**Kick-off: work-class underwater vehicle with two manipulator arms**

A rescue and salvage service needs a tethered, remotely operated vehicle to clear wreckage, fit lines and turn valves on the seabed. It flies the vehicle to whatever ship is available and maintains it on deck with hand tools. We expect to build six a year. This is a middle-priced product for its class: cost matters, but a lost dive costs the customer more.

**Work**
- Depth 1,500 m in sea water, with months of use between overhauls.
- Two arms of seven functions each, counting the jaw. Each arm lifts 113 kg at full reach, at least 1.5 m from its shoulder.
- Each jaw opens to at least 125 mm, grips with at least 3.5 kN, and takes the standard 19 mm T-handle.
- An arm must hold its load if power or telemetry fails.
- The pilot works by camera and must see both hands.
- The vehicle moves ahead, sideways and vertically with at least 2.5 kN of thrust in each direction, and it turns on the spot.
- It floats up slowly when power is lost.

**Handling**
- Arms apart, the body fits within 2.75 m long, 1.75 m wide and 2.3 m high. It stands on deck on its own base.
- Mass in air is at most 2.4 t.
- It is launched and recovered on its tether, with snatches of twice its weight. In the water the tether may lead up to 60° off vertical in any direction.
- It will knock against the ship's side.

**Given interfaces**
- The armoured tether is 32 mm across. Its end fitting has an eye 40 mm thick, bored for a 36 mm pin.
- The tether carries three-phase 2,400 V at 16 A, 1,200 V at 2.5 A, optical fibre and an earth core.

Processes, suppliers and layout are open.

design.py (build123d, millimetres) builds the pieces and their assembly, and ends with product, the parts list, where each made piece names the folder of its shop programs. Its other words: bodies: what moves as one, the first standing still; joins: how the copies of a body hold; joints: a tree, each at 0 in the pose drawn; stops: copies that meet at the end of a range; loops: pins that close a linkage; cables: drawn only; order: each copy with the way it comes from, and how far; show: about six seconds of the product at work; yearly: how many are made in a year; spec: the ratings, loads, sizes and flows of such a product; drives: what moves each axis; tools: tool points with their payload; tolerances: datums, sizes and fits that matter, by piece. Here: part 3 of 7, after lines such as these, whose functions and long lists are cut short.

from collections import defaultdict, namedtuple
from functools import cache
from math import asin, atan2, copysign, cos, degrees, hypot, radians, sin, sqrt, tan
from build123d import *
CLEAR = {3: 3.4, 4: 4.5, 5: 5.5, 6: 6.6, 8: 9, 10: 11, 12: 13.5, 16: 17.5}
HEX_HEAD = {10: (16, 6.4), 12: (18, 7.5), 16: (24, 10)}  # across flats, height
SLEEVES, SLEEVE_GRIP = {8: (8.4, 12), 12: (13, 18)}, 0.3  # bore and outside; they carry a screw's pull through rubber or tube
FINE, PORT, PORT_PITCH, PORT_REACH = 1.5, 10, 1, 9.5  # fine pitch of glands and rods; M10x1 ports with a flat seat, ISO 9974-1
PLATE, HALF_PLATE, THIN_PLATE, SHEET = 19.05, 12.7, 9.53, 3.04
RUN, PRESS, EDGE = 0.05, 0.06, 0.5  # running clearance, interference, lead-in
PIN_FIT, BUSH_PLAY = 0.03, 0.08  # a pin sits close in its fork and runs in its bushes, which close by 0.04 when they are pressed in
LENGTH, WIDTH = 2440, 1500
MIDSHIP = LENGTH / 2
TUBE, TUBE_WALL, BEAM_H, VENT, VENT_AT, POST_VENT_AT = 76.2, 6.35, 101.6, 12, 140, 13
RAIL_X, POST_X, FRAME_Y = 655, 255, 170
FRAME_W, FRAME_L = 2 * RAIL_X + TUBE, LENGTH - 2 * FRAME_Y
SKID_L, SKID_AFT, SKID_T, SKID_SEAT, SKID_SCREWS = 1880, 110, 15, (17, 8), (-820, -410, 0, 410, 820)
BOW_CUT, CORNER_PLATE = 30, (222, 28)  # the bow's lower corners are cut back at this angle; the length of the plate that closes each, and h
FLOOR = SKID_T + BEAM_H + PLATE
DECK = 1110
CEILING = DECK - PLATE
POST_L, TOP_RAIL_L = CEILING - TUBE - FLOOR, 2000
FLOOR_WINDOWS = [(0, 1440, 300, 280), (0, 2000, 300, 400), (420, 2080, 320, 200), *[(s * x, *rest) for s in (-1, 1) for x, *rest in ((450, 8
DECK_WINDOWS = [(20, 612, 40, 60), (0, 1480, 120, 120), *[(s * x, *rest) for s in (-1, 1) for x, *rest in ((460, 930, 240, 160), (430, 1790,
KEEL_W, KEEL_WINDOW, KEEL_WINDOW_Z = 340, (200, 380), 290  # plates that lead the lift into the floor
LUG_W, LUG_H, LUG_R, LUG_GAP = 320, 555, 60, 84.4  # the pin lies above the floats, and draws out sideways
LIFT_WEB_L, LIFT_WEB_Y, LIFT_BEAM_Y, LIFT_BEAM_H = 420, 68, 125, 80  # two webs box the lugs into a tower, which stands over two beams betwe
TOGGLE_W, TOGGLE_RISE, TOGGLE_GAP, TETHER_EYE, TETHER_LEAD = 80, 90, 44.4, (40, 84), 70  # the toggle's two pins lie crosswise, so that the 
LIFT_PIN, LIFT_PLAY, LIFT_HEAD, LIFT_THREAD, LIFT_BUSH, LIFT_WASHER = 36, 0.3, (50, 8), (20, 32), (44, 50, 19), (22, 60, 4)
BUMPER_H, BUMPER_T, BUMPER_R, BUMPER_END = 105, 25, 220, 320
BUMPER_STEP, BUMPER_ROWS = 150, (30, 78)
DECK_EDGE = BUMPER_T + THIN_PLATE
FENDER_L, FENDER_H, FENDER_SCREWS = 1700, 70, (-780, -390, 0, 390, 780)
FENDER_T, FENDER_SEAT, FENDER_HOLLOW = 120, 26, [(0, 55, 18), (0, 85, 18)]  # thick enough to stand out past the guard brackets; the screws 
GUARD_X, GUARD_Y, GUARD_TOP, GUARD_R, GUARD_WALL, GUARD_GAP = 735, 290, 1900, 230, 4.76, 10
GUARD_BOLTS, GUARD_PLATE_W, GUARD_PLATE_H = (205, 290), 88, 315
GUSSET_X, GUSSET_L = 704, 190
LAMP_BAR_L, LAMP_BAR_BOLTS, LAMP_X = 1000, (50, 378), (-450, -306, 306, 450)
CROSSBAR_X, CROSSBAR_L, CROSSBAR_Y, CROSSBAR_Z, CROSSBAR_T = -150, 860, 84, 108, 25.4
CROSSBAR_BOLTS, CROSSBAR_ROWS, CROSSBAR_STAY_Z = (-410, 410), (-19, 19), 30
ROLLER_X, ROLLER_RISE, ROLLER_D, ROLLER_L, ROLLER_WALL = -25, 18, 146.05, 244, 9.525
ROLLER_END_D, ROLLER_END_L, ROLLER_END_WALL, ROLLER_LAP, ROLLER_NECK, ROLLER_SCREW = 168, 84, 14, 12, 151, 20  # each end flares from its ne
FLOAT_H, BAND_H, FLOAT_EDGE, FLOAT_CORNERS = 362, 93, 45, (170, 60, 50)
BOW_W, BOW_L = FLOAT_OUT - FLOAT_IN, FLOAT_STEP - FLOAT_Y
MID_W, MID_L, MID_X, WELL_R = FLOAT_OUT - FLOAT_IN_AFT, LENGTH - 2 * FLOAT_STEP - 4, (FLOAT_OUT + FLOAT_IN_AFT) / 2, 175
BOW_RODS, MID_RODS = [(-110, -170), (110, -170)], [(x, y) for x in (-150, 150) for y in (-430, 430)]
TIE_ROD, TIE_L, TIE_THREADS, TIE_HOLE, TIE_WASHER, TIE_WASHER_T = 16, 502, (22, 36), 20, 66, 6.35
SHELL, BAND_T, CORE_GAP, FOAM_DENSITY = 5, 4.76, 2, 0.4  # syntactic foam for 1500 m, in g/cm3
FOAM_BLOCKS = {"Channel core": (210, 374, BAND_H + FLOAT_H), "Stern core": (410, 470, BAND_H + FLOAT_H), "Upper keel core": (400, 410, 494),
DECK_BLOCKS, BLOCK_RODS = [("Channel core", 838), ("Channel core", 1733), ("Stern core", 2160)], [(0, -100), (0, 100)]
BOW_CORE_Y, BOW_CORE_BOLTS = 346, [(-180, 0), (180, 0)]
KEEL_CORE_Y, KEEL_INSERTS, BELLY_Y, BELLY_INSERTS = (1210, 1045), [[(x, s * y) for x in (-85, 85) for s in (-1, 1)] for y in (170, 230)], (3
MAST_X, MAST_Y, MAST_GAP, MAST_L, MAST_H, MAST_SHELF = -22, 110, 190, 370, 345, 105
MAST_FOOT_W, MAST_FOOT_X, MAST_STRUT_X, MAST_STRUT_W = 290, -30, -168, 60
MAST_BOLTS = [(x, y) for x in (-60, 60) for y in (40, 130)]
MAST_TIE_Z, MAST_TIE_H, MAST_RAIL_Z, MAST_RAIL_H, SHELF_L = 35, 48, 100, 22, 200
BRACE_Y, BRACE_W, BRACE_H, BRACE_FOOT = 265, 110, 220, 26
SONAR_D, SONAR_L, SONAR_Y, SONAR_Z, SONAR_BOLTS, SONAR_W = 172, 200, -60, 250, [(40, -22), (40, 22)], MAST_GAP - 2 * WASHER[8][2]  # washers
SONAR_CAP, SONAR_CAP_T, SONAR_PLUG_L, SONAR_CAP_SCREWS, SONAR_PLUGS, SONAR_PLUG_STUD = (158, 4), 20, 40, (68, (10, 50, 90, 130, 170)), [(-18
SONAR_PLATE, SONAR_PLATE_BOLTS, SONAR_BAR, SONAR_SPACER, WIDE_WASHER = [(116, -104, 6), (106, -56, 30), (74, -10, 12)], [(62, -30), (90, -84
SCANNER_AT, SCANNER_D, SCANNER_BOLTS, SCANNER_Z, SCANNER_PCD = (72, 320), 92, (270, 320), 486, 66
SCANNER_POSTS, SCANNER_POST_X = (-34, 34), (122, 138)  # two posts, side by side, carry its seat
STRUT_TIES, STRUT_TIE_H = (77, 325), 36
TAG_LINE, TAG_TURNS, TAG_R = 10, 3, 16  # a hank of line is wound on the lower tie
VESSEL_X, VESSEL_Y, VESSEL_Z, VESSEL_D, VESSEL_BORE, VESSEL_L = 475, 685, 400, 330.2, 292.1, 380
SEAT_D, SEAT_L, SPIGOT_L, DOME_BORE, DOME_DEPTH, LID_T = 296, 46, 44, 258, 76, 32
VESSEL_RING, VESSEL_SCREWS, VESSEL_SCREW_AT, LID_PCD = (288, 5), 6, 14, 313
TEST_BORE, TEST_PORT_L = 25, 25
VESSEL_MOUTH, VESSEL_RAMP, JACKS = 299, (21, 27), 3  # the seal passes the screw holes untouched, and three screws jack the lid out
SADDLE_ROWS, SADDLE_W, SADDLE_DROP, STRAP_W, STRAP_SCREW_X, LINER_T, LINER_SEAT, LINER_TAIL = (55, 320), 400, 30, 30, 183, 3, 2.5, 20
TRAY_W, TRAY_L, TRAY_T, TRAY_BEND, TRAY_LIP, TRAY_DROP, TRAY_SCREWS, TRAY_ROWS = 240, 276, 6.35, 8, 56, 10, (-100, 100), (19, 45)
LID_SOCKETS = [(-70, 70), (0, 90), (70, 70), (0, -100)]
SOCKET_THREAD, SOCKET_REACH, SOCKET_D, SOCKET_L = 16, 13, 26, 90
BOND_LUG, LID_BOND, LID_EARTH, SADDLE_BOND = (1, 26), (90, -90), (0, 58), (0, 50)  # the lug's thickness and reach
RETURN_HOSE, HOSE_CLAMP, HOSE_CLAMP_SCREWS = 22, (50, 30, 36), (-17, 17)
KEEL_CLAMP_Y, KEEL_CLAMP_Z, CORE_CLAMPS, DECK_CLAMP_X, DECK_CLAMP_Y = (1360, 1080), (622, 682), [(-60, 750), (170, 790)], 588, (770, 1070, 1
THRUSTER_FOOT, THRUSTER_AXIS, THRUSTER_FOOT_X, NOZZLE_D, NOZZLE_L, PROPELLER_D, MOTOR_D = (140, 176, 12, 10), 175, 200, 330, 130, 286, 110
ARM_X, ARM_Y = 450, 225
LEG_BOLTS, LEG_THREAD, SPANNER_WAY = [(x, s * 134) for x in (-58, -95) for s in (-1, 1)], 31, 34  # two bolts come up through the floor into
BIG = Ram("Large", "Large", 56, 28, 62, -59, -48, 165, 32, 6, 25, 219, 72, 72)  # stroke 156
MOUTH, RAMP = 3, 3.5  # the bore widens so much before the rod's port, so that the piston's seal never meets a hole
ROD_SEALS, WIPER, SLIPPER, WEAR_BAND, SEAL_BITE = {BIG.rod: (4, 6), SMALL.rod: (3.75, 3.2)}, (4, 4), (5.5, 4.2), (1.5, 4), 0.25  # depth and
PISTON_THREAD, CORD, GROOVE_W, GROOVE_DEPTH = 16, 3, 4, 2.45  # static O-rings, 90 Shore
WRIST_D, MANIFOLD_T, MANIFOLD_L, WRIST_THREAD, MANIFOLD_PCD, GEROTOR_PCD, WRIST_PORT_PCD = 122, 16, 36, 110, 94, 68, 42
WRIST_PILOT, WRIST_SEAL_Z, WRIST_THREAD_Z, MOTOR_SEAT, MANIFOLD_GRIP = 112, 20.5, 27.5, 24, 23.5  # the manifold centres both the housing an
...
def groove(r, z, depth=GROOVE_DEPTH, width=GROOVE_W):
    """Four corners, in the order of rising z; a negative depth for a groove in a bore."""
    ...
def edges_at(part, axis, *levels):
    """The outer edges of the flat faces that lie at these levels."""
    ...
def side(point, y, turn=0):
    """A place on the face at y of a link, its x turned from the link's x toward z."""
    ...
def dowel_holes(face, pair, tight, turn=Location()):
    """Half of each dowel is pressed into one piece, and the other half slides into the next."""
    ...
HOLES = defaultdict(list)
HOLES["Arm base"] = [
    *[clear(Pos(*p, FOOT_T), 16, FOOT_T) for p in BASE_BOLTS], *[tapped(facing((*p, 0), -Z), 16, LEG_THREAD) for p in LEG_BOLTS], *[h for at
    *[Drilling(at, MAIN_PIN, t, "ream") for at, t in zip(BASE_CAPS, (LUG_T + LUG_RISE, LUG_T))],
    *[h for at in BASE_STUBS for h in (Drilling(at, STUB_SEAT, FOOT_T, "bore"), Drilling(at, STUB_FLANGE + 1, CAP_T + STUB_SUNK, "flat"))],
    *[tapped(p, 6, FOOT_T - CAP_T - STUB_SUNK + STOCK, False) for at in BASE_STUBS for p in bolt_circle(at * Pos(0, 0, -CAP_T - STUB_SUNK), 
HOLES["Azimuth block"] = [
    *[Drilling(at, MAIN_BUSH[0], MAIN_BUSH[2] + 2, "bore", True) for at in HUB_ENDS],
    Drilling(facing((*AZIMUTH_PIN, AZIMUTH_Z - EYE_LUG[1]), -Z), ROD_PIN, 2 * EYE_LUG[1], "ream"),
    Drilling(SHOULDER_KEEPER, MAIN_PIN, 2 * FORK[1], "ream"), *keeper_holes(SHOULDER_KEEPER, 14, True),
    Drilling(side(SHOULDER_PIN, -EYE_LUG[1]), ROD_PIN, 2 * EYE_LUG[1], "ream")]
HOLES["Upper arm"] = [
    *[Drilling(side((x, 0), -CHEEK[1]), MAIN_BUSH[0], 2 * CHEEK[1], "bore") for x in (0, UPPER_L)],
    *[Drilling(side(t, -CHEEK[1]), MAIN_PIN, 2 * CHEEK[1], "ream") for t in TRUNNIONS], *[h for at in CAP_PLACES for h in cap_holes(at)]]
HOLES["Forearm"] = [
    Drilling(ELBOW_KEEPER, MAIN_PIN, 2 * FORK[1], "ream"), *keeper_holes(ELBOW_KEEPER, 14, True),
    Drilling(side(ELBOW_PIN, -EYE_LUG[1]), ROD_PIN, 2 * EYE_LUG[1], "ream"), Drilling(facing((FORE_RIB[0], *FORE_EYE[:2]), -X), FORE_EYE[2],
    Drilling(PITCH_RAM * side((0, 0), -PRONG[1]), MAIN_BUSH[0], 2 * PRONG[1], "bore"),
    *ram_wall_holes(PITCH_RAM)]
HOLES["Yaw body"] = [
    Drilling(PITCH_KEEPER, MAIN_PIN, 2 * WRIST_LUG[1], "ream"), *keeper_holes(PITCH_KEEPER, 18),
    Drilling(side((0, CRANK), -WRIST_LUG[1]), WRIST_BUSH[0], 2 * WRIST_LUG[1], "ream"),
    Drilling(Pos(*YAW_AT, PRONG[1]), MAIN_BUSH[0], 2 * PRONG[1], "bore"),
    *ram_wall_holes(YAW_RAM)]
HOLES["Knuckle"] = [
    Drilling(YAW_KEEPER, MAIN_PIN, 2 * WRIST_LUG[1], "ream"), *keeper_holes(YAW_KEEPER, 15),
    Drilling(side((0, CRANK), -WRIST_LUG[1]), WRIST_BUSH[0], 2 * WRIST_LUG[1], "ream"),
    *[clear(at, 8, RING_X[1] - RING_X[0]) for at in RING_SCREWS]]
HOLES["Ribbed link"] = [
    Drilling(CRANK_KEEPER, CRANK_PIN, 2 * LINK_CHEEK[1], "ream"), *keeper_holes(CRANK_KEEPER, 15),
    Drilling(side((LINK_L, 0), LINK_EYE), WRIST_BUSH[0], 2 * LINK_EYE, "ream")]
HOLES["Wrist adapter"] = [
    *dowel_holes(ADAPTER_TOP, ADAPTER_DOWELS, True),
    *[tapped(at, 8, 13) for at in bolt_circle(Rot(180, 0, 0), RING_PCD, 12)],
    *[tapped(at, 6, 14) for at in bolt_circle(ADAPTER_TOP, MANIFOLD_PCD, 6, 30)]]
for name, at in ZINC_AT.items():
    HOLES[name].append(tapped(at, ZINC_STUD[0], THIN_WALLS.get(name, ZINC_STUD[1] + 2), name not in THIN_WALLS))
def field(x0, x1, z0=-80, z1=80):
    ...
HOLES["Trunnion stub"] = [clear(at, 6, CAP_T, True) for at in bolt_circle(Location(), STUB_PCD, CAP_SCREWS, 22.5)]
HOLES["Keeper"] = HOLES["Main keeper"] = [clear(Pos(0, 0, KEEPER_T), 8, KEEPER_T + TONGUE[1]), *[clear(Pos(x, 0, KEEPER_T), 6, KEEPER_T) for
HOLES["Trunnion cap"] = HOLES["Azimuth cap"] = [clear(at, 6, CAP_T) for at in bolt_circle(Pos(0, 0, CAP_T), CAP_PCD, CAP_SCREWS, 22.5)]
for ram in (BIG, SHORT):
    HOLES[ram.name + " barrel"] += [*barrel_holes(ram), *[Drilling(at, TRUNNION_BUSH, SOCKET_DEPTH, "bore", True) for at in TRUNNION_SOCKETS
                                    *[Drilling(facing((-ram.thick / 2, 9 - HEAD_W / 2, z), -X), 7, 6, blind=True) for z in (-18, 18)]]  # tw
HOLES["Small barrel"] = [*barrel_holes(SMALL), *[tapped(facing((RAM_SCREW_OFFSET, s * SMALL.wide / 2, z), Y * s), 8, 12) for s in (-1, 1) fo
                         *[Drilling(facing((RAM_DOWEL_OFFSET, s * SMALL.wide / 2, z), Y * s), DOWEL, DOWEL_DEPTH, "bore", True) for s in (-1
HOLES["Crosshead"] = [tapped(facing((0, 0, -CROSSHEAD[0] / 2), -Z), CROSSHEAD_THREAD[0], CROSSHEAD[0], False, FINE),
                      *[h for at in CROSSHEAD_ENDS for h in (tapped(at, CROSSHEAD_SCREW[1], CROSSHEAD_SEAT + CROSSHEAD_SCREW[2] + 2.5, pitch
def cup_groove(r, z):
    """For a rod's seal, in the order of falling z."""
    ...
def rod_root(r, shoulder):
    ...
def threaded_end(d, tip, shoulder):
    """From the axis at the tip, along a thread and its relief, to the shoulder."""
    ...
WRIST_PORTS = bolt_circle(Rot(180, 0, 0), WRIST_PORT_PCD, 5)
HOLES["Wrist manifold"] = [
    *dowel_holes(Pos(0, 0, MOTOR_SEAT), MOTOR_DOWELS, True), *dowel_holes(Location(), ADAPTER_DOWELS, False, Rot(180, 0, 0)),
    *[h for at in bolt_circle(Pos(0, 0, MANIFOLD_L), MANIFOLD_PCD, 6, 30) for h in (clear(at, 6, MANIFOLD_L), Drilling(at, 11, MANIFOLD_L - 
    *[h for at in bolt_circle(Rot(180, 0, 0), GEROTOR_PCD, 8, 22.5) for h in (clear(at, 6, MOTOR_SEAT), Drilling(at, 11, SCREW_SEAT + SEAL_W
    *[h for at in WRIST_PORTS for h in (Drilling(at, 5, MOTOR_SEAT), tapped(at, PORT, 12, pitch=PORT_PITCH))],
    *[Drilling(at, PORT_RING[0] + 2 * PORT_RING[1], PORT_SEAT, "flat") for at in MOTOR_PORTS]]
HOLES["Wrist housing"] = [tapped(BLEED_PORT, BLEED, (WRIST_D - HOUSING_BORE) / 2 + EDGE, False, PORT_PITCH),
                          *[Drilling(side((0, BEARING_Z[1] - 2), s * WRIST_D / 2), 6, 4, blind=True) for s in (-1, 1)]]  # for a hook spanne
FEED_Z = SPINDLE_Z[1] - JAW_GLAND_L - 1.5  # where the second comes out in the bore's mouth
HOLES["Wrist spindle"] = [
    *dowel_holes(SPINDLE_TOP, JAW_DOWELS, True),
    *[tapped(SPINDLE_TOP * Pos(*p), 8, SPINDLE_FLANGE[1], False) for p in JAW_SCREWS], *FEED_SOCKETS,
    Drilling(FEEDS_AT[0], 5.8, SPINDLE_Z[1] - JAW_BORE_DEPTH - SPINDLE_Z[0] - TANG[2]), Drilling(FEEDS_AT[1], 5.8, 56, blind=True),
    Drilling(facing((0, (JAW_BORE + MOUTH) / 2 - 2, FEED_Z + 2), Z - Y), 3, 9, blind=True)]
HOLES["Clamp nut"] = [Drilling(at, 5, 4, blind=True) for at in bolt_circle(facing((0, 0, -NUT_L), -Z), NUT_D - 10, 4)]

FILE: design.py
def spindle_blank():
    (z0, z1), r, (flange, thick), shoulder = SPINDLE_Z, BEARING[0] / 2, SPINDLE_FLANGE, BEARING_Z[1] + BEARING[2]
    mouth = (JAW_BORE + MOUTH) / 2
    with BuildPart() as spindle:
        turned([(0, z0), (r - 1, z0), (r, z0 + 1), *groove(r, BEARING_Z[0] - 1, 1.1, 3), (r, shoulder), (SEAL_D / 2 - 1.2, shoulder), (SEAL_D / 2, shoulder + 3), (SEAL_D / 2, z1 - thick), (flange / 2, z1 - thick), (flange / 2, z1),
                (mouth + 1, z1), (mouth, z1 - 2), (mouth, FEED_Z - 2.5), (JAW_BORE / 2, FEED_Z - 2.5 - RAMP), (JAW_BORE / 2, z1 - JAW_BORE_DEPTH), (0, z1 - JAW_BORE_DEPTH)])
    return spindle.part


def make_wrist_spindle():
    with BuildPart() as spindle:
        add(spindle_blank())
        upward(pad(TANG[0], BEARING[1], 0, (TANG_SHIFT, 0)), SPINDLE_Z[0], SPINDLE_Z[0] + TANG[2], Mode.SUBTRACT)
        drill(HOLES["Wrist spindle"])
    return spindle.part


def ring(bore, outside, width):
    with BuildPart() as part:
        turned(stepped((outside, 0, width), bore=bore))
    return part.part


def make_bearing_inner_ring():
    return ring(BEARING[0], sum(BEARING[:2]) / 2 - 0.2, BEARING[2])


def make_bearing_outer_ring():
    return ring(sum(BEARING[:2]) / 2, BEARING[1], BEARING[2])


def make_bearing_spacer():
    """Faced to suit its pair of bearings, it sets their preload."""
    return ring(BEARING[0] + 2 * RUN, BEARING[0] + 6, BEARING_Z[1] - BEARING_Z[0] - BEARING[2])


def make_shaft_seal():
    return ring(SEAL_D, BEARING[1], SEAL_L)


def make_retaining_ring():
    bore, outside, thick = RETAINING_RING
    with BuildPart() as clip:
        upward(disc(outside, bore=bore) - pad(outside, 16, 0, (outside / 2, 0)), 0, thick)
    return clip.part


def make_clamp_nut():
    with BuildPart() as nut:
        turned(stepped((NUT_D, -NUT_L, -1), (BEARING[0] + 8, -1, 0), bore=BEARING[0]))
        drill(HOLES["Clamp nut"])
    return nut.part


GEROTOR_HOLES = [tapped(at, 6, 15) for at in bolt_circle(Rot(180, 0, 0), GEROTOR_PCD, 8, 22.5)]


def make_gerotor_case():
    """Valve plate, timing plate, gerotor set and wear plate, without a housing or bearings of their own. The drain runs right through them."""
    with BuildPart() as case:
        turned([(0, 0), (GEROTOR[0] / 2, 0), (GEROTOR[0] / 2, GEROTOR[1]), (12.55, GEROTOR[1]), (12.55, 10), (0, 10)])
        (d, length), (r, (_, angle)) = WRIST_DOWEL, MOTOR_DOWELS
        upward(belt(*[(*polar(r + s * EDGE, angle), (d + PIN_FIT) / 2) for s in (-1, 1)]), 0, length / 2 + EDGE, Mode.SUBTRACT)  # the second dowel has a radial slot
        drill([*GEROTOR_HOLES, dowel_holes(Location(), MOTOR_DOWELS, False, Rot(180, 0, 0))[0], *[Drilling(at, 5, 6) for at in WRIST_PORTS[:4]], Drilling(WRIST_PORTS[4], 5, GEROTOR[1])])
    return case.part


def make_gerotor_shaft():
    """The rotary union's two lines end in sockets in the tang."""
    end = SPINDLE_Z[0] + TANG[2] - MOTOR_SEAT - 0.2
    with BuildPart() as shaft:
        upward(disc(25), 10.05, GEROTOR[1] + 1)
        upward(pad(TANG[0] - RUN, 2 * TANG[1], 0, (TANG_SHIFT, 0)) & disc(TANG[1]), GEROTOR[1] + 1, end)
        chamfer(edges_at(shaft, Axis.Z, end), 0.8)
        drill([Drilling(Pos(0, y, end), FEED, FEED_TUBE - FEED_L + 0.2) for y in (0, FEED_R)])
    return shaft.part


def make_feed_tube():
    """It rocks on its two O-rings, so that it takes neither torque nor misalignment."""
    r, root, (low, high) = (FEED - RUN) / 2, FEED_RING[0] / 2 + RUN, FEED_RINGS
    with BuildPart() as tube:
        turned([(1.5, 0), (r - 0.3, 0), (r, 0.3), *groove(r, low, r - root, 2), *groove(r, FEED_TUBE / 2, 0.3, high - low - 4), *groove(r, high, r - root, 2), (r, FEED_TUBE - 0.3), (r - 0.3, FEED_TUBE), (1.5, FEED_TUBE)])
    return tube.part


# ================================================================ jaw: z from the spindle's flange, x the way it opens, y along its pins
KNOB = polar(JAW_CRANK, 180 + JAW_OPEN / 2)  # from the outer pivot, jaw shut
YOKE_Z, JAW_STROKE, JAW_SPAN = JAW_PIVOT[1] + KNOB[1], -2 * KNOB[1], JAW_PIVOT[0] - JAW_INNER_X
JAW_PISTON_Z, JAW_SPACER_L = -JAW_GLAND_L - JAW_STROKE - BIG.piston - 1.5, JAW_GRIP / 2 - THIN_PLATE - JAW_CHEEK[1]
HOLES["Jaw body"] = [
    *[clear(Pos(*p, JAW_BASE[1]), 8, JAW_BASE[1]) for p in JAW_SCREWS], Drilling(Pos(0, 0, JAW_BASE[1]), JAW_ROD + 1.5, JAW_BASE[1]),
    *[h._replace(depth=JAW_BASE[1], blind=False) for h in dowel_holes(Pos(0, 0, JAW_BASE[1]), JAW_DOWELS, False)],
    *[Drilling(side((s * x, JAW_PIVOT[1]), -JAW_CHEEK[1]), d, 2 * JAW_CHEEK[1], "ream") for s in (-1, 1) for x, d in ((JAW_PIVOT[0], JAW_PIN), (JAW_INNER_X, FINGER_PIN - PRESS / 2))],
    *[Drilling(side((i * JAW_WEEP[1], JAW_WEEP[2]), j * JAW_CHEEK[1]), JAW_WEEP[0], JAW_CHEEK[1] - JAW_CHEEK[0]) for i in (-1, 1) for j in (-1, 1)]]
HOLES["Outer jaw link"] = [Drilling(side((0, z), -JAW_LINK_T / 2), d + 2 * LINER_WALL, JAW_LINK_T, "ream") for z, d in ((0, JAW_PIN), (JAW_LINK_L, FINGER_PIN))]
HOLES["Inner jaw link"] = [Drilling(Pos(x, 0, THIN_PLATE), FINGER_PIN + 2 * LINER_WALL, THIN_PLATE, "ream") for x in (0, JAW_LINK_L)]
HOLES["Jaw plate"] = [Drilling(Pos(s * x, 0, THIN_PLATE), d + 0.2 * (d < JAW_PIN), THIN_PLATE, kind) for s in (-1, 1) for x, d, kind in ((JAW_PIVOT[0], JAW_PIN + PIN_FIT, "ream"), (JAW_INNER_X, FINGER_PIN, "drill"))]
HOLES["Finger"] = [Drilling(side((x, 0), -FINGER_T / 2), d, FINGER_T, "ream") for x, d in ((0, FINGER_PIN - PRESS / 2), (-JAW_SPAN, FINGER_PIN))]


def make_jaw_gland():
    """The jaw body holds it in, and its wiper too."""
    r, rod, (static, running), (depth, width) = (JAW_BORE + MOUTH) / 2 - RUN, JAW_ROD / 2, JAW_GLAND_SEALS, WIPER
    with BuildPart() as part:
        turned([(rod, 0), (r - EDGE, 0), (r, EDGE), *groove(r, static), (r, JAW_GLAND_L - 2), (r + 0.95, JAW_GLAND_L), (rod + depth, JAW_GLAND_L), (rod + depth, JAW_GLAND_L - width), (rod, JAW_GLAND_L - width),
                *cup_groove(rod, running)])
    return part.part


def jaw_rod_blank():
    r, end, low, high = (JAW_ROD - RUN) / 2, JAW_PISTON_Z + BIG.piston, YOKE_Z - SHOE_H / 2 - YOKE_FLANGES[0], YOKE_Z + SHOE_H / 2 + YOKE_FLANGES[1]
    with BuildPart() as rod:
        turned([*threaded_end(PISTON_THREAD, JAW_PISTON_Z + 1, end), *rod_root(r, end), (r, low), (YOKE_D / 2, low), (YOKE_D / 2, high), (0, high)])
    return rod.part


def make_jaw_rod():
    with BuildPart() as rod:
        add(jaw_rod_blank())
        across(pad(YOKE_D + 2, 100, 0, (0, 50)), JAW_CRANK_T / 2, YOKE_D, Mode.SUBTRACT, pair=True)
        for s in (-1, 1):
            across(pad(YOKE_D, SHOE_H + 2 * RUN, NECK_R, (s * (YOKE_CORE + YOKE_D) / 2, YOKE_Z)), -YOKE_D, YOKE_D, Mode.SUBTRACT)
    return rod.part


def make_jaw_shoe():
    """It is slid onto its knob from the side, and the body's cheeks keep it there."""
    (back, front), (angle, lip) = SHOE_X, SHOE_MOUTH
    with BuildPart() as shoe:
        across(outline((back, -SHOE_H / 2, NECK_R), (front, -SHOE_H / 2), (front, -lip), polar(KNOB_R, -angle), (0, 0), polar(KNOB_R, angle), (front, lip), (front, SHOE_H / 2), (back, SHOE_H / 2, NECK_R)), -SHOE_W / 2, SHOE_W / 2)
        across(disc(2 * KNOB_R + 2 * RUN), -SHOE_W, SHOE_W, Mode.SUBTRACT)
    return shoe.part


def make_liner(pin, length):
    return ring(pin + 0.02, pin + 2 * LINER_WALL + 0.04, length)


def make_jaw_body():
    (x, z), (wide, thick), (inner, outer) = JAW_PIVOT, JAW_BASE, JAW_CHEEK
    with BuildPart() as body:
        across(belt((-wide / 2, 0, 0), (wide / 2, 0, 0), (wide / 2, thick + 4, -10), (x, z, JAW_BOSS_R), (-x, z, JAW_BOSS_R), (-wide / 2, thick + 4, -10)), -outer, outer)
        across(pad(2 * wide, 2 * z, 0, (0, thick + z)), -inner, inner, Mode.SUBTRACT)
        drill(HOLES["Jaw body"])
    return body.part


def make_outer_jaw_link():
    neck = [polar(JAW_CRANK - 5, 180 + JAW_OPEN / 2 + s * 11) for s in (-1, 1)]
    bar = belt((0, 0, 14), (0, JAW_LINK_L, 10), JAW_BELLY)
    with BuildSketch() as crank:
        add([bar, outline(*neck, polar(13, 180 + JAW_OPEN / 2 + 45), polar(13, 180 + JAW_OPEN / 2 - 45)), disc(2 * KNOB_R, KNOB)])
        fillet([v for v in crank.vertices() if v.X < 0 and hypot(v.X, v.Y) < JAW_CRANK], NECK_R)
    with BuildPart() as link:
        across(bar, -JAW_LINK_T / 2, JAW_LINK_T / 2)
        across(crank.sketch, -JAW_CRANK_T / 2, JAW_CRANK_T / 2)
        drill(HOLES["Outer jaw link"])
    return link.part


def make_inner_jaw_link():
    wide, eye = JAW_STRAP
    with BuildSketch() as strap:
        add([field(0, JAW_LINK_L, -wide / 2, wide / 2), disc(2 * eye), disc(2 * eye, (JAW_LINK_L, 0))])
        fillet([v for v in strap.vertices() if abs(abs(v.Y) - wide / 2) < 1e-3], eye)
    return plate("Inner jaw link", strap.sketch, THIN_PLATE)


def make_jaw_plate():
    return plate("Jaw plate", belt((-JAW_PIVOT[0], 0, JAW_PLATE_R), (JAW_PIVOT[0], 0, JAW_PLATE_R)), THIN_PLATE)


def make_jaw_spacer():
    return ring(JAW_PIN + 0.5, JAW_SPACER_D, JAW_SPACER_L)


def make_jaw_pivot_screw():
    (flange, thick), (flats, high) = JAW_BOLT_FLANGE, HEX_HEAD[10]
    with BuildPart() as screw:
        turned(stepped((10, -JAW_GRIP - 16, -JAW_GRIP), (JAW_PIN - PIN_FIT, -JAW_GRIP, 0), (flange, 0, thick)))
        upward(hexagon(flats), thick, thick + high)
    return screw.part


def make_finger():
    """A vee across its two prongs clamps a T-bar, whose stem passes between them."""
    grip, vee, (back, heel, shoulder) = 0.2 - JAW_PIVOT[0], T_BAR / sqrt(2) - T_BAR_GRIP, FINGER_BLOCK
    with BuildPart() as finger:
        across(outline((grip, heel, 6), (back, heel, 8), (back, shoulder), (grip + 6, FINGER_L), (grip, FINGER_L)), -FINGER_T / 2, FINGER_T / 2)
        across(field(grip, back, shoulder, FINGER_L), FINGER_TIP_T / 2, FINGER_T, Mode.SUBTRACT, pair=True)
        along(pad(JAW_LINK_T + 0.6, 2 * FINGER_SLOT), grip, back, Mode.SUBTRACT)
        across(outline((grip - 1, T_BAR_Z - vee - 1), (grip + vee, T_BAR_Z, 6.5), (grip - 1, T_BAR_Z + vee + 1)), -FINGER_T, FINGER_T, Mode.SUBTRACT)
        across(field(grip, back, FINGER_NOTCH, FINGER_L), -(T_BAR + 1) / 2, (T_BAR + 1) / 2, Mode.SUBTRACT)
        drill(HOLES["Finger"])
    return finger.part


# ================================================================ frame: sawn members lie along x about their middle
MITRES = {"Bow beam": {-1: BOW_CUT, 1: BOW_CUT}, "Bottom rail": {-1: 90 - BOW_CUT}, "Left bottom rail": {1: 90 - BOW_CUT}}  # by end; the long side is +y
MITRE_TIP = (RAIL_X - TUBE / 2, FRAME_Y + TUBE)
MEMBERS = {"Bottom beam": (FRAME_W, BEAM_H), **dict.fromkeys(("Bottom rail", "Left bottom rail"), (FRAME_L - 2 * TUBE, BEAM_H)), **dict.fromkeys(("Bow beam", "Bottom tie"), (FRAME_W - 2 * TUBE, BEAM_H)),
           "Top rail": (TOP_RAIL_L, TUBE), "Top tie": (FRAME_W - 2 * TUBE, TUBE)}


def side_vents(member, level):
    """In the side, right under the top wall (1) or over the bottom one (-1)."""
    span, height = MEMBERS[member]
    return [Drilling(facing((s * (span / 2 - VENT_AT), TUBE / 2, level * (height / 2 - TUBE_WALL - VENT / 2 - EDGE)), Y), VENT, TUBE_WALL) for s in (-1, 1)]


for member, (span, height) in MEMBERS.items():  # the frame floods and drains through these; members that are shut at both ends let their air out at the top
    HOLES[member] = [Drilling(facing((s * (span / 2 - VENT_AT), 0, -height / 2), -Z), VENT, TUBE_WALL) for s in (-1, 1)]
for member, aft in (("Bottom rail", 1), ("Left bottom rail", -1)):
    HOLES[member] = [*side_vents(member, -1), *[tapped(facing((aft * SKID_AFT + x, 0, -BEAM_H / 2), -Z), 6, TUBE_WALL, False) for x in SKID_SCREWS]]
for member in (*MITRES, "Bottom tie", "Top tie"):
    HOLES[member] += side_vents(member, 1)
HOLES["Top rail"] += [tapped(facing((x, -TUBE / 2, 0), -Y), 8, TUBE_WALL, False) for x in FENDER_SCREWS]
POSTS = {"Upright": POST_L, "Bow post": CEILING - FLOOR}
for member, span in POSTS.items():
    HOLES[member] = [Drilling(facing((0, TUBE / 2, z), Y), VENT, TUBE_WALL + 1) for z in (POST_VENT_AT, span - POST_VENT_AT)]
HOLES["Crossbar"] = [clear(facing((x, -CROSSBAR_T / 2, z), -Y), 8, CROSSBAR_T) for x in CROSSBAR_BOLTS for z in CROSSBAR_ROWS]
HOLES["Crossbar stay"] = [tapped(facing((0, CROSSBAR_Z + z, PLATE / 2), -X), 8, 20) for z in CROSSBAR_ROWS]


def frame_member(name):
    length, height = MEMBERS[name]
    with BuildPart() as member:
        along(pad(TUBE, height), -length / 2, length / 2)
        along(pad(TUBE - 2 * TUBE_WALL, height - 2 * TUBE_WALL), -length / 2, length / 2, Mode.SUBTRACT)
        for end, angle in MITRES.get(name, {}).items():
            upward(outline((end * length / 2, TUBE / 2), (end * length / 2, -TUBE / 2), (end * (length / 2 - TUBE * tan(radians(angle))), -TUBE / 2)), -height, height, Mode.SUBTRACT)
        drill(HOLES[name])
    return member.part


def make_bottom_beam():
    return frame_member("Bottom beam")


def make_bottom_rail():
    return frame_member("Bottom rail")


def make_left_bottom_rail():
    return frame_member("Left bottom rail")


def make_bow_beam():
    return frame_member("Bow beam")


def make_corner_plate():
    return plate("Corner plate", pad(CORNER_PLATE[0], BEAM_H), THIN_PLATE)


def make_bottom_tie():
    return frame_member("Bottom tie")


def make_top_rail():
    return frame_member("Top rail")


def make_top_tie():
    return frame_member("Top tie")


def frame_post(name):
    with BuildPart() as post:
        upward(disc(TUBE, bore=TUBE - 2 * TUBE_WALL), 0, POSTS[name])
        drill(HOLES[name])
    return post.part


def make_upright():
    return frame_post("Upright")


def make_bow_post():
    return frame_post("Bow post")


def make_crossbar():
    with BuildPart() as bar:
        Box(CROSSBAR_L, CROSSBAR_T, TUBE)
        drill(HOLES["Crossbar"])
    return bar.part

def make_crossbar_stay():
    reach = FRAME_Y - CROSSBAR_Y - CROSSBAR_T / 2
    return plate("Crossbar stay", outline((0, CROSSBAR_Z - TUBE / 2), (reach, CROSSBAR_STAY_Z), (reach, FLOOR), (reach / 2, CROSSBAR_Z + TUBE / 2, 10), (0, CROSSBAR_Z + TUBE / 2)), PLATE)


def make_roller():
    return ring(ROLLER_D - 2 * ROLLER_WALL, ROLLER_D, ROLLER_L + 2 * ROLLER_LAP)


def roller_end_blank():
    with BuildPart() as cup:
        turned([(0, 0), (ROLLER_END_D / 2 - 2, 0), (ROLLER_END_D / 2, 2), (ROLLER_END_D / 2, ROLLER_END_WALL), (ROLLER_NECK / 2, ROLLER_END_L), (ROLLER_D / 2 + 0.1, ROLLER_END_L), (ROLLER_D / 2 + 0.1, ROLLER_END_L - ROLLER_LAP),
                (ROLLER_D / 2 - ROLLER_WALL, ROLLER_END_L - ROLLER_LAP), (ROLLER_D / 2 - ROLLER_WALL, ROLLER_END_WALL), (0, ROLLER_END_WALL)])
    return cup.part


ROLLER_SEAT = ROLLER_RISE + TUBE / 2 + ROLLER_SCREW
HOLES["Roller end"] = [Drilling(facing((0, ROLLER_END_D / 2, ROLLER_END_WALL / 2), Y), 8.5, ROLLER_END_D / 2 - ROLLER_SEAT, blind=True), tapped(facing((0, ROLLER_SEAT, ROLLER_END_WALL / 2), Y), 8, ROLLER_SCREW, False)]


def make_roller_end():
    with BuildPart() as cup:
        add(roller_end_blank())
        upward(pad(CROSSBAR_T + 0.4, TUBE + 0.2, 0, (0, ROLLER_RISE + 0.1)) + [disc(8, (i * (CROSSBAR_T / 2 - 1), ROLLER_RISE + j * (TUBE / 2 - 1))) for i in (-1, 1) for j in (-1, 1)], 0, ROLLER_END_WALL, Mode.SUBTRACT)
        drill(HOLES["Roller end"])
    return cup.part


HOLES["Skid"] = [h for x in SKID_SCREWS for h in (clear(Pos(x, 0, SKID_T), 6, SKID_T), Drilling(Pos(x, 0, SKID_T), *SKID_SEAT, "flat"))]


def make_skid():
    with BuildPart() as skid:
        upward(pad(SKID_L, TUBE, 20), 0, SKID_T)
        drill(HOLES["Skid"])
    return skid.part


# ================================================================ plates: flat on z = 0
def plate(name, shape, thickness, *windows):
    with BuildPart() as part:
        upward(shape, 0, thickness)
        for window in windows:
            upward(window, 0, thickness, Mode.SUBTRACT)
        drill(HOLES[name])
    return part.part


def make_floor_plate():
    (x, y), slope = polar(THIN_PLATE, -BOW_CUT, MITRE_TIP), tan(radians(BOW_CUT))
    edge = both_sides((x - (y - FRAME_Y) * slope, FRAME_Y, 12), (FRAME_W / 2, y + (FRAME_W / 2 - x) / slope, 40), (FRAME_W / 2, LENGTH - FRAME_Y, 12))
    return plate("Floor plate", outline(*edge), PLATE, *[pad(w, h, 40, (x, y)) for x, y, w, h in FLOOR_WINDOWS])


def make_deck_plate():
    wells = [disc(2 * WELL_R, (s * MID_X, MIDSHIP)) for s in (-1, 1)]
    return plate("Deck plate", pad(WIDTH - 2 * DECK_EDGE, LENGTH - 2 * DECK_EDGE, BUMPER_R - DECK_EDGE, (0, MIDSHIP)), PLATE, *wells, *[pad(w, h, 19, (x, y)) for x, y, w, h in DECK_WINDOWS])


def make_keel_plate():
    return plate("Keel plate", pad(KEEL_W, CEILING - FLOOR, 0, (0, (CEILING - FLOOR) / 2)), PLATE, pad(*KEEL_WINDOW, 60, (0, KEEL_WINDOW_Z)))


HOLES["Lift lug"] = [Drilling(Pos(0, LUG_H - LUG_R, PLATE), LIFT_BUSH[0], PLATE, "bore")]
HOLES["Lift pin"] = HOLES["Toggle pin"] = [Drilling(at, 6, 5, blind=True) for at in bolt_circle(Pos(0, 0, LIFT_HEAD[1]), LIFT_PIN - 6, 2)]  # for a pin spanner
KEEL_GAP, TOGGLE_L = 2 * (MID_X - THRUSTER_AXIS - PLATE), TOGGLE_GAP + 2 * LIFT_BUSH[2]
GRIPS = {"Lift pin": LUG_GAP + 2 * PLATE + 0.4, "Toggle pin": TOGGLE_L + 0.4}
HOLES["Lift toggle"] = [Drilling(facing((TOGGLE_W / 2, 0, 0), X), LIFT_PIN, TOGGLE_W, "bore"), Drilling(side((0, TOGGLE_RISE), TOGGLE_L / 2), LIFT_BUSH[0], TOGGLE_L, "bore")]


def make_lift_lug():
    return plate("Lift lug", belt((-LUG_W / 2, 0, 0), (LUG_W / 2, 0, 0), (0, LUG_H - LUG_R, LUG_R)), PLATE, belt((0, 100, 45), (0, 280, 30)))


def make_lift_web():
    return plate("Lift web", pad(LUG_GAP, LIFT_WEB_L, 0, (0, LIFT_WEB_L / 2)), THIN_PLATE)


def make_lift_beam():
    return plate("Lift beam", pad(KEEL_GAP, LIFT_BEAM_H), PLATE)


def make_lift_toggle():
    half, room = TOGGLE_W / 2, TETHER_EYE[1] + 6
    with BuildPart() as toggle:
        along(belt((0, 0, TOGGLE_L / 2), (0, 2 * TOGGLE_RISE, TOGGLE_L / 2)) - pad(TOGGLE_GAP, room, 10, (0, TOGGLE_RISE)) - pad(TOGGLE_GAP, room, 0, (0, TOGGLE_RISE + half)), -half, half)
        across(belt((0, -TOGGLE_RISE, half), (0, TOGGLE_RISE, half)), -TOGGLE_L, TOGGLE_L, Mode.INTERSECT)
        drill(HOLES["Lift toggle"])
    return toggle.part


def headed_pin(name):
    """Only its plain shank bears the load."""
    r, grip, (head, high), (thread, length) = (LIFT_PIN - LIFT_PLAY) / 2, GRIPS[name], LIFT_HEAD, LIFT_THREAD
    with BuildPart() as pin:
        turned([*threaded_end(thread, -grip - length, -grip), *rod_root(r, -grip), (r, 0), (head / 2, 0), (head / 2, high - 1), (head / 2 - 1, high), (0, high)])
        drill(HOLES[name])
    return pin.part


def make_lift_pin():
    return headed_pin("Lift pin")


def make_toggle_pin():
    return headed_pin("Toggle pin")


SADDLE_H = VESSEL_Z - FLOOR - SADDLE_DROP
HOLES["Saddle"] = [*[tapped(facing((s * STRAP_SCREW_X, SADDLE_H, PLATE / 2), Y), 8, 20) for s in (-1, 1)], tapped(Pos(*SADDLE_BOND, PLATE), 6, PLATE, False)]


def make_saddle():
    return plate("Saddle", pad(SADDLE_W, SADDLE_H, 0, (0, SADDLE_H / 2)), PLATE, disc(VESSEL_D, (0, VESSEL_Z - FLOOR)), *[disc(60, (s * 125, 65)) for s in (-1, 1)])


GUARD_PLATE_X, GUARD_PLATE_DROP = RAIL_X + TUBE / 2, PLATE + TUBE
HOLES["Guard bracket"] = [tapped(Pos(GUARD_X - GUARD_PLATE_X, z, PLATE), 12, PLATE, False) for z in GUARD_BOLTS]


def make_guard_bracket():
    notch = WIDTH / 2 - DECK_EDGE - GUARD_PLATE_X
    return plate("Guard bracket", outline((0, -GUARD_PLATE_DROP), (GUARD_PLATE_W - 20, -GUARD_PLATE_DROP, 15), (GUARD_PLATE_W, 0, 40), (GUARD_PLATE_W, GUARD_PLATE_H, 10), (0, GUARD_PLATE_H, 10), (0, 0), (notch, 0), (notch, -PLATE), (0, -PLATE)), PLATE)


def make_guard_gusset():
    return plate("Guard gusset", outline((10, 0), (GUSSET_L, 0), (GUSSET_L, 15), (25, GUARD_PLATE_H - 10), (0, GUARD_PLATE_H - 10), (0, 10)), HALF_PLATE)


GUARD_H = GUARD_TOP - DECK
GUARD_SEATS = [*[(facing((0, -TUBE / 2, z), -Y), 12) for z in GUARD_BOLTS], *[(Pos(x - GUARD_X, 0, GUARD_H + TUBE / 2), 10) for x in LAMP_BAR_BOLTS]]
HOLES["Guard tube"] = [h for at, d in GUARD_SEATS for h in (clear(at, d, TUBE), Drilling(at, SLEEVES[12][1], 2 * GUARD_WALL))]


def make_tube_sleeve():
    """It passes one wall of the guard tube and stands on the other."""
    bore, outside = SLEEVES[12]
    with BuildPart() as sleeve:
        turned(stepped((outside - 0.1, -round(TUBE / 2 + sqrt((TUBE / 2 - GUARD_WALL) ** 2 - outside ** 2 / 4), 1), 0), bore=bore))
    return sleeve.part


def make_guard_tube():
    with BuildPart() as tube:
        with BuildLine(Plane.XZ) as path:
            FilletPolyline((0, 2), (0, GUARD_H), (GUARD_GAP - GUARD_X, GUARD_H), radius=GUARD_R)
        sweep(Pos(0, 0, 2) * disc(TUBE, bore=TUBE - 2 * GUARD_WALL), path.wire())
        drill(HOLES["Guard tube"])
    return tube.part


HOLES["Lamp bar"] = [clear(Pos(s * x, 0, HALF_PLATE), 10, HALF_PLATE) for s in (-1, 1) for x in LAMP_BAR_BOLTS]


def make_lamp_bar():
    return plate("Lamp bar", pad(LAMP_BAR_L, TUBE, 15), HALF_PLATE)


def round_bow(distance, inset):
    """The place, so far along the bumper's face from its middle and so far in, with its z outward."""
    flat, turn = WIDTH / 2 - BUMPER_R, degrees(max(abs(distance) - WIDTH / 2 + BUMPER_R, 0) / BUMPER_R) * (1 if distance > 0 else -1)
    return Pos(max(-flat, min(flat, distance)), BUMPER_R) * Rot(0, 0, turn) * facing((0, inset - BUMPER_R, 0), -Y)


BUMPER_BOLTS = [Pos(0, 0, BUMPER_ROWS[k % 2]) * round_bow(k * BUMPER_STEP, 0) for k in range(-5, 6)]
HOLES["Bumper"] = [Drilling(at, SLEEVES[8][1] - SLEEVE_GRIP, BUMPER_T + 1) for at in BUMPER_BOLTS]
HOLES["Bumper backing"] = [tapped(at * Pos(0, 0, -BUMPER_T), 8, THIN_PLATE + 1, False) for at in BUMPER_BOLTS]


def bow_strip(name, inset, thickness):
    def edge(d):
        return [(WIDTH / 2 - d, BUMPER_END), (WIDTH / 2 - d, d, BUMPER_R - d), (d - WIDTH / 2, d, BUMPER_R - d), (d - WIDTH / 2, BUMPER_END)]
    with BuildPart() as strip:
        upward(outline(*edge(inset), *edge(inset + thickness)[::-1]), 0, BUMPER_H)
        drill(HOLES[name])
    return strip.part


def make_bumper():
    return bow_strip("Bumper", 0, BUMPER_T)


def make_bumper_backing():
    return bow_strip("Bumper backing", BUMPER_T, THIN_PLATE)


HOLES["Fender"] = [h for x in FENDER_SCREWS for h in (Drilling(Pos(x, 0, FENDER_T), FENDER_SEAT, FENDER_T - BUMPER_T, "flat"), Drilling(Pos(x, 0, BUMPER_T), SLEEVES[8][1] - SLEEVE_GRIP, BUMPER_T))]


def make_fender():
    """Hollow, and open at both ends, so that it gives and drains."""
    with BuildPart() as fender:
        add(plate("Fender", pad(FENDER_L, FENDER_H, 20), FENDER_T))
        along(belt(*FENDER_HOLLOW), -FENDER_L, FENDER_L, Mode.SUBTRACT)
    return fender.part


# ================================================================ floats: a polyethylene shell over a core of syntactic foam, which stands in a coaming
def bow_plan(hand, inset=0, aft=FLOAT_CORNERS[2]):
    w, l, (outer, inner, _) = BOW_W / 2 - inset, BOW_L - inset, FLOAT_CORNERS
    corners = [(-w, -inset, aft and aft - inset), (-w, -l, inner - inset), (w, -l, outer - inset), (w, -inset, aft and aft - inset)]
    return outline(*[(hand * x, *rest) for x, *rest in corners])


def middle_plan(inset=0):
    return pad(MID_W - 2 * inset, MID_L - 2 * inset, FLOAT_CORNERS[2] - inset) - disc(2 * (WELL_R + inset))


def float_block(plan, z0, z1, edge, both_ends=False):
    with BuildPart() as block:
        upward(plan, z0, z1)
        fillet([e for f in block.faces().filter_by(Axis.Z).sort_by(Axis.Z)[1 - both_ends:] for e in f.edges()], edge)
    return block.part


FLOAT_PLANS = {"Right corner float": lambda inset: bow_plan(1, inset), "Left corner float": lambda inset: bow_plan(-1, inset), "Middle float": middle_plan}


def float_shell(name):
    plan = FLOAT_PLANS[name]
    with BuildPart() as shell:
        add(float_block(plan(0), 0, FLOAT_H, FLOAT_EDGE))
        add(float_block(plan(SHELL), 0, FLOAT_H - SHELL, FLOAT_EDGE - SHELL), mode=Mode.SUBTRACT)
        drill(HOLES[name])
    return shell.part


for name, rods in (("Right corner float", BOW_RODS), ("Left corner float", BOW_RODS), ("Middle float", MID_RODS)):
    HOLES[name] = [Drilling(Pos(*p, FLOAT_H), TIE_HOLE, SHELL + 1) for p in rods]


def make_right_corner_float():
    return float_shell("Right corner float")


def make_left_corner_float():
    return float_shell("Left corner float")


def make_middle_float():
    return float_shell("Middle float")


CORE_H, CORE_INSET = BAND_H + FLOAT_H - SHELL, SHELL + CORE_GAP


@cache
def foam_core(corner):
    with BuildPart() as core:
        add(float_block(bow_plan(1, CORE_INSET) if corner else middle_plan(CORE_INSET), 0, CORE_H, FLOAT_EDGE - SHELL, corner))
        drill([Drilling(Pos(*p, CORE_H), TIE_HOLE, CORE_H) for p in (BOW_RODS if corner else MID_RODS)])
    return core.part


def make_corner_core():
    return foam_core(True)


def make_middle_core():
    return foam_core(False)


INSERTS = {name: [tapped(facing((*p, 0), -Z), 10, 20) for p in points] for name, points in zip(("Upper keel core", "Lower keel core", "Belly core"), (*KEEL_INSERTS, BELLY_INSERTS))}
CORE_CLAMP_AT = [Pos(x, y - KEEL_CORE_Y[1], FOAM_BLOCKS["Lower keel core"][2]) * Rot(0, 0, turn) for (x, y), turn in zip(CORE_CLAMPS, (-70, 0))]
CLAMP_INSERTS = {"Lower keel core": [tapped(at * Pos(x, 0), 6, 16) for at in CORE_CLAMP_AT for x in HOSE_CLAMP_SCREWS]}
HOLES["Bow core"] = [clear(Pos(*p, FOAM_BLOCKS["Bow core"][2]), 12, FOAM_BLOCKS["Bow core"][2]) for p in BOW_CORE_BOLTS]


@cache
def foam_block(name):
    """Those on the deck take two tie rods, the one at the bow two bolts; the others have moulded-in inserts."""
    w, l, h = FOAM_BLOCKS[name]
    with BuildPart() as block:
        add(float_block(pad(w, l, 30), 0, h, 20))
        drill(INSERTS.get(name) or HOLES[name] or [Drilling(Pos(*p, h), TIE_HOLE, h) for p in BLOCK_RODS])
        drill(CLAMP_INSERTS.get(name, ()))
        if name == "Upper keel core":  # it is notched for the lift beams and their welds
            for s in (-1, 1):
                upward(pad(2 * w, PLATE + 12, 0, (0, KEEL_CORE_Y[0] - MIDSHIP + s * LIFT_BEAM_Y)), 0, LIFT_BEAM_H + CORE_GAP, Mode.SUBTRACT)
        if name == "Belly core":  # a socket reaches the arms' bolts through it
            drill([Drilling(Pos(s * ARM_X + y, BELLY_Y[0] - ARM_Y + x, h), SPANNER_WAY, h) for s in (-1, 1) for x, y in LEG_BOLTS])
    return block.part


def make_corner_band():
    inside = bow_plan(1, BAND_T, 0) + pad(BOW_W - 2 * BAND_T, 4 * BAND_T)
    return plate("Corner band", bow_plan(1, 0, 0) - inside, BAND_H)


def make_side_band():
    return plate("Side band", pad(MID_L, BAND_H), BAND_T)


def make_float_washer():
    return plate("Float washer", disc(TIE_WASHER, bore=CLEAR[TIE_ROD]), TIE_WASHER_T)


def make_tie_rod():
    return make_rod(TIE_ROD, -TIE_L, 0)


# ================================================================ mast
HOLES["Mast foot"] = [clear(Pos(*p, HALF_PLATE), 10, HALF_PLATE) for p in MAST_BOLTS]
HOLES["Mast side"] = [*[clear(Pos(y, SONAR_Z + z, HALF_PLATE), 8, HALF_PLATE) for y, z in SONAR_BOLTS], *[tapped(Pos(SCANNER_AT[1] + y, z, HALF_PLATE), 8, HALF_PLATE, False) for y in SCANNER_POSTS for z in SCANNER_BOLTS]]
MAST_FACE = MAST_GAP / 2 + HALF_PLATE
STRUT_GAP, SONAR_FACE = -MAST_FACE - MAST_STRUT_X - PLATE, facing((0, SONAR_Y - SONAR_CAP[1], 0), -Y, X)
CAP_BOLTS, BAR_BOLTS = [[(s * x, z) for s in (-1, 1)] for x, z in SONAR_PLATE_BOLTS]
SONAR_SPACER_L = round(SONAR_CAP[1] - SONAR_Y - PLATE, 2)
SCANNER_SCREWS = bolt_circle(Rot(180, 0, 0), SCANNER_PCD, 4, 45)
HOLES["Sonar plate"] = [clear(Pos(*p, HALF_PLATE), 8, HALF_PLATE) for p in CAP_BOLTS + BAR_BOLTS]
HOLES["Sonar bar"] = [tapped(Pos(x, 0, PLATE), 8, PLATE, False) for x, _ in BAR_BOLTS]
HOLES["Scanner post"] = [clear(facing((SCANNER_POST_X[1], z, PLATE / 2), X), 8, SCANNER_POST_X[1] - MAST_FACE) for z in SCANNER_BOLTS]
HOLES["Scanner seat"] = [Drilling(Pos(0, 0, PLATE), 36, PLATE), *[clear(at, 6, PLATE) for at in SCANNER_SCREWS]]


def make_mast_foot():
    return plate("Mast foot", pad(MAST_FOOT_W, MAST_L + 20, 10, (MAST_FOOT_X, MAST_L / 2)) + pad(2 * BRACE_W + 12, 50, 10, (MAST_GAP / 2 + HALF_PLATE, BRACE_Y)), HALF_PLATE)


def make_mast_side():
    return plate("Mast side", outline((0, 0), (MAST_L, 0), (MAST_L, MAST_H, 20), (0, MAST_H, 20)), HALF_PLATE, pad(150, 170, 30, (180, 225)), disc(50, (85, 55)))


def make_mast_strut():
    return plate("Mast strut", outline((0, 0), (2 * MAST_STRUT_W, 0), (MAST_STRUT_W, MAST_H + 8, 15), (0, MAST_H + 8, 15)), PLATE, *[disc(20, (y, SONAR_Z + z)) for y, z in SONAR_BOLTS])


def make_strut_tie():
    return plate("Strut tie", pad(STRUT_GAP, STRUT_TIE_H), PLATE)


def make_sonar_bar():
    return plate("Sonar bar", pad(*SONAR_BAR, 6), PLATE, disc(SONAR_D + 2, (0, -BAR_BOLTS[0][1])))


def make_sonar_plate():
    return plate("Sonar plate", outline(*both_sides(*SONAR_PLATE)), HALF_PLATE)


def make_scanner_post():
    (inner, outer), foot = SCANNER_POST_X, SCANNER_BOLTS[0] - 20
    return plate("Scanner post", outline((MAST_FACE, foot), (outer, foot, 6), (outer, SCANNER_Z + 18, 5), (inner, SCANNER_Z + 18, 5), (inner, SCANNER_Z - PLATE - 5), (MAST_FACE, MAST_H)), PLATE)


def make_scanner_seat():
    r, reach = SCANNER_D / 2 + 2, SCANNER_POST_X[0] - SCANNER_AT[0]
    return plate("Scanner seat", belt((0, 0, r), (reach, -r, 0), (reach, r, 0)), PLATE)


def make_tag_line():
    """It hangs from its top turn's centre."""
    drop = STRUT_TIES[0] - STRUT_TIE_H / 2 + 8
    with BuildPart() as hank:
        with BuildLine(Plane.YZ) as turn:
            Line((TAG_R, -drop), (TAG_R, 0))
            CenterArc((0, 0), TAG_R, 0, 180)
            Line((-TAG_R, 0), (-TAG_R, -drop))
            CenterArc((0, -drop), TAG_R, 180, 180)
        with BuildSketch(Plane.XY.offset(-drop)), Locations((0, TAG_R)), GridLocations(TAG_LINE - 1, 0, TAG_TURNS, 1):
            Circle(TAG_LINE / 2)
        sweep(path=turn.wire())
    return hank.part


def make_mast_tie():
    return plate("Mast tie", pad(MAST_GAP, MAST_TIE_H), HALF_PLATE)


def make_mast_rail():
    return plate("Mast rail", pad(MAST_GAP, MAST_RAIL_H), HALF_PLATE)


def make_mast_brace():
    return plate("Mast brace", outline((BRACE_W - BRACE_FOOT, 0), (BRACE_W, 0), (4, BRACE_H), (0, BRACE_H), (0, BRACE_H - 2 * BRACE_FOOT)), HALF_PLATE)


def make_mast_shelf():
    return plate("Mast shelf", pad(MAST_GAP, SHELF_L), HALF_PLATE)


# ================================================================ electronics vessels: z aft from the dome's rim
VESSEL_R = VESSEL_D / 2
DOME_SCREWS = [Rot(0, 0, 30 + k * 360 / VESSEL_SCREWS) * facing((VESSEL_R, 0, VESSEL_SCREW_AT), X) for k in range(VESSEL_SCREWS)]
LID_SCREWS = bolt_circle(Pos(0, 0, LID_T), LID_PCD, 8, 22.5)
SEAL_AT, TUBE_STUD = SPIGOT_L - 10, LID_SCREWS[5]  # this screw bonds the tube
HOLES["Vessel tube"] = [*[clear(at, 8, (VESSEL_D - VESSEL_MOUTH) / 2 + 1, True) for at in DOME_SCREWS], *[tapped(Pos(0, 0, VESSEL_L - LID_T) * at, 6, 16) for at in LID_SCREWS]]
TEST_PORT = facing((0, 0, -VESSEL_R), -Z, -Y)  # a vacuum drawn here proves both seals before a dive
HOLES["Vessel dome"] = [*[tapped(at * Pos(0, 0, (VESSEL_MOUTH - VESSEL_D) / 2), 8, 12) for at in DOME_SCREWS], tapped(TEST_PORT, PORT, TEST_PORT_L, False, PORT_PITCH)]
TRAY_PLACES = [facing((x, -TRAY_DROP - z, -SPIGOT_L), -Z) for x in TRAY_SCREWS for z in TRAY_ROWS]
BOND_STUD, LID_ZINC, INNER_STUD = facing((*LID_BOND, LID_T), Z, -Y), Pos(-LID_BOND[0], LID_BOND[1], LID_T), facing((*LID_EARTH, -SPIGOT_L), -Z, X)
HOLES["Vessel lid"] = [*[clear(at, 6, LID_T) for at in LID_SCREWS], *[tapped(at, 6, 12) for at in TRAY_PLACES], *[tapped(at, 8, LID_T, False) for at in bolt_circle(Pos(0, 0, LID_T), LID_PCD, JACKS, 90)],
                       *[h for p in LID_SOCKETS for h in (Drilling(Pos(*p, LID_T), 12, LID_T + SPIGOT_L), tapped(Pos(*p, LID_T), SOCKET_THREAD, 16, pitch=FINE))], *[tapped(at, 6, 13) for at in (BOND_STUD, LID_ZINC, INNER_STUD)]]


def spigot():
    """From its root to its tip, with the seal's groove."""
    r, root = SEAT_D / 2 - 2 * RUN, VESSEL_MOUTH / 2 - 2 * RUN
    return [(root, 0), (root, VESSEL_RAMP[0] - 1), (r, VESSEL_RAMP[0] + 1), *groove(r, SEAL_AT, 4, 6.5), (r, SPIGOT_L - 1), (r - 1, SPIGOT_L)]

def make_vessel_tube():
    mouth = [(VESSEL_MOUTH / 2 + EDGE, 0), (VESSEL_MOUTH / 2, EDGE), (VESSEL_MOUTH / 2, VESSEL_RAMP[0]), (SEAT_D / 2, VESSEL_RAMP[1]), (SEAT_D / 2, SEAT_L), (VESSEL_BORE / 2, SEAT_L)]
    with BuildPart() as tube:
        turned([(VESSEL_R, 0), (VESSEL_R, VESSEL_L), *[(r, VESSEL_L - z) for r, z in mouth], *mouth[::-1]])
        drill(HOLES["Vessel tube"])
    return tube.part


def make_vessel_dome():
    crown = 60
    with BuildPart() as dome:
        turned([(0, -VESSEL_R), (VESSEL_R, 0, -VESSEL_R), *spigot(), (DOME_BORE / 2, SPIGOT_L), (DOME_BORE / 2, 0), (DOME_BORE / 2 - 8, -crown / 2), (DOME_BORE / 2 - 30, -DOME_DEPTH),
                (TEST_BORE / 2, -DOME_DEPTH), (TEST_BORE / 2, TEST_PORT_L - VESSEL_R), (0, TEST_PORT_L - VESSEL_R)])
        drill(HOLES["Vessel dome"])
    return dome.part


def make_vessel_lid():
    with BuildPart() as lid:
        turned([(0, -SPIGOT_L), *[(r, -z) for r, z in spigot()[::-1]], (VESSEL_R, 0), (VESSEL_R, LID_T - 2), (VESSEL_R - 2, LID_T), (0, LID_T)])
        drill(HOLES["Vessel lid"])
    return lid.part
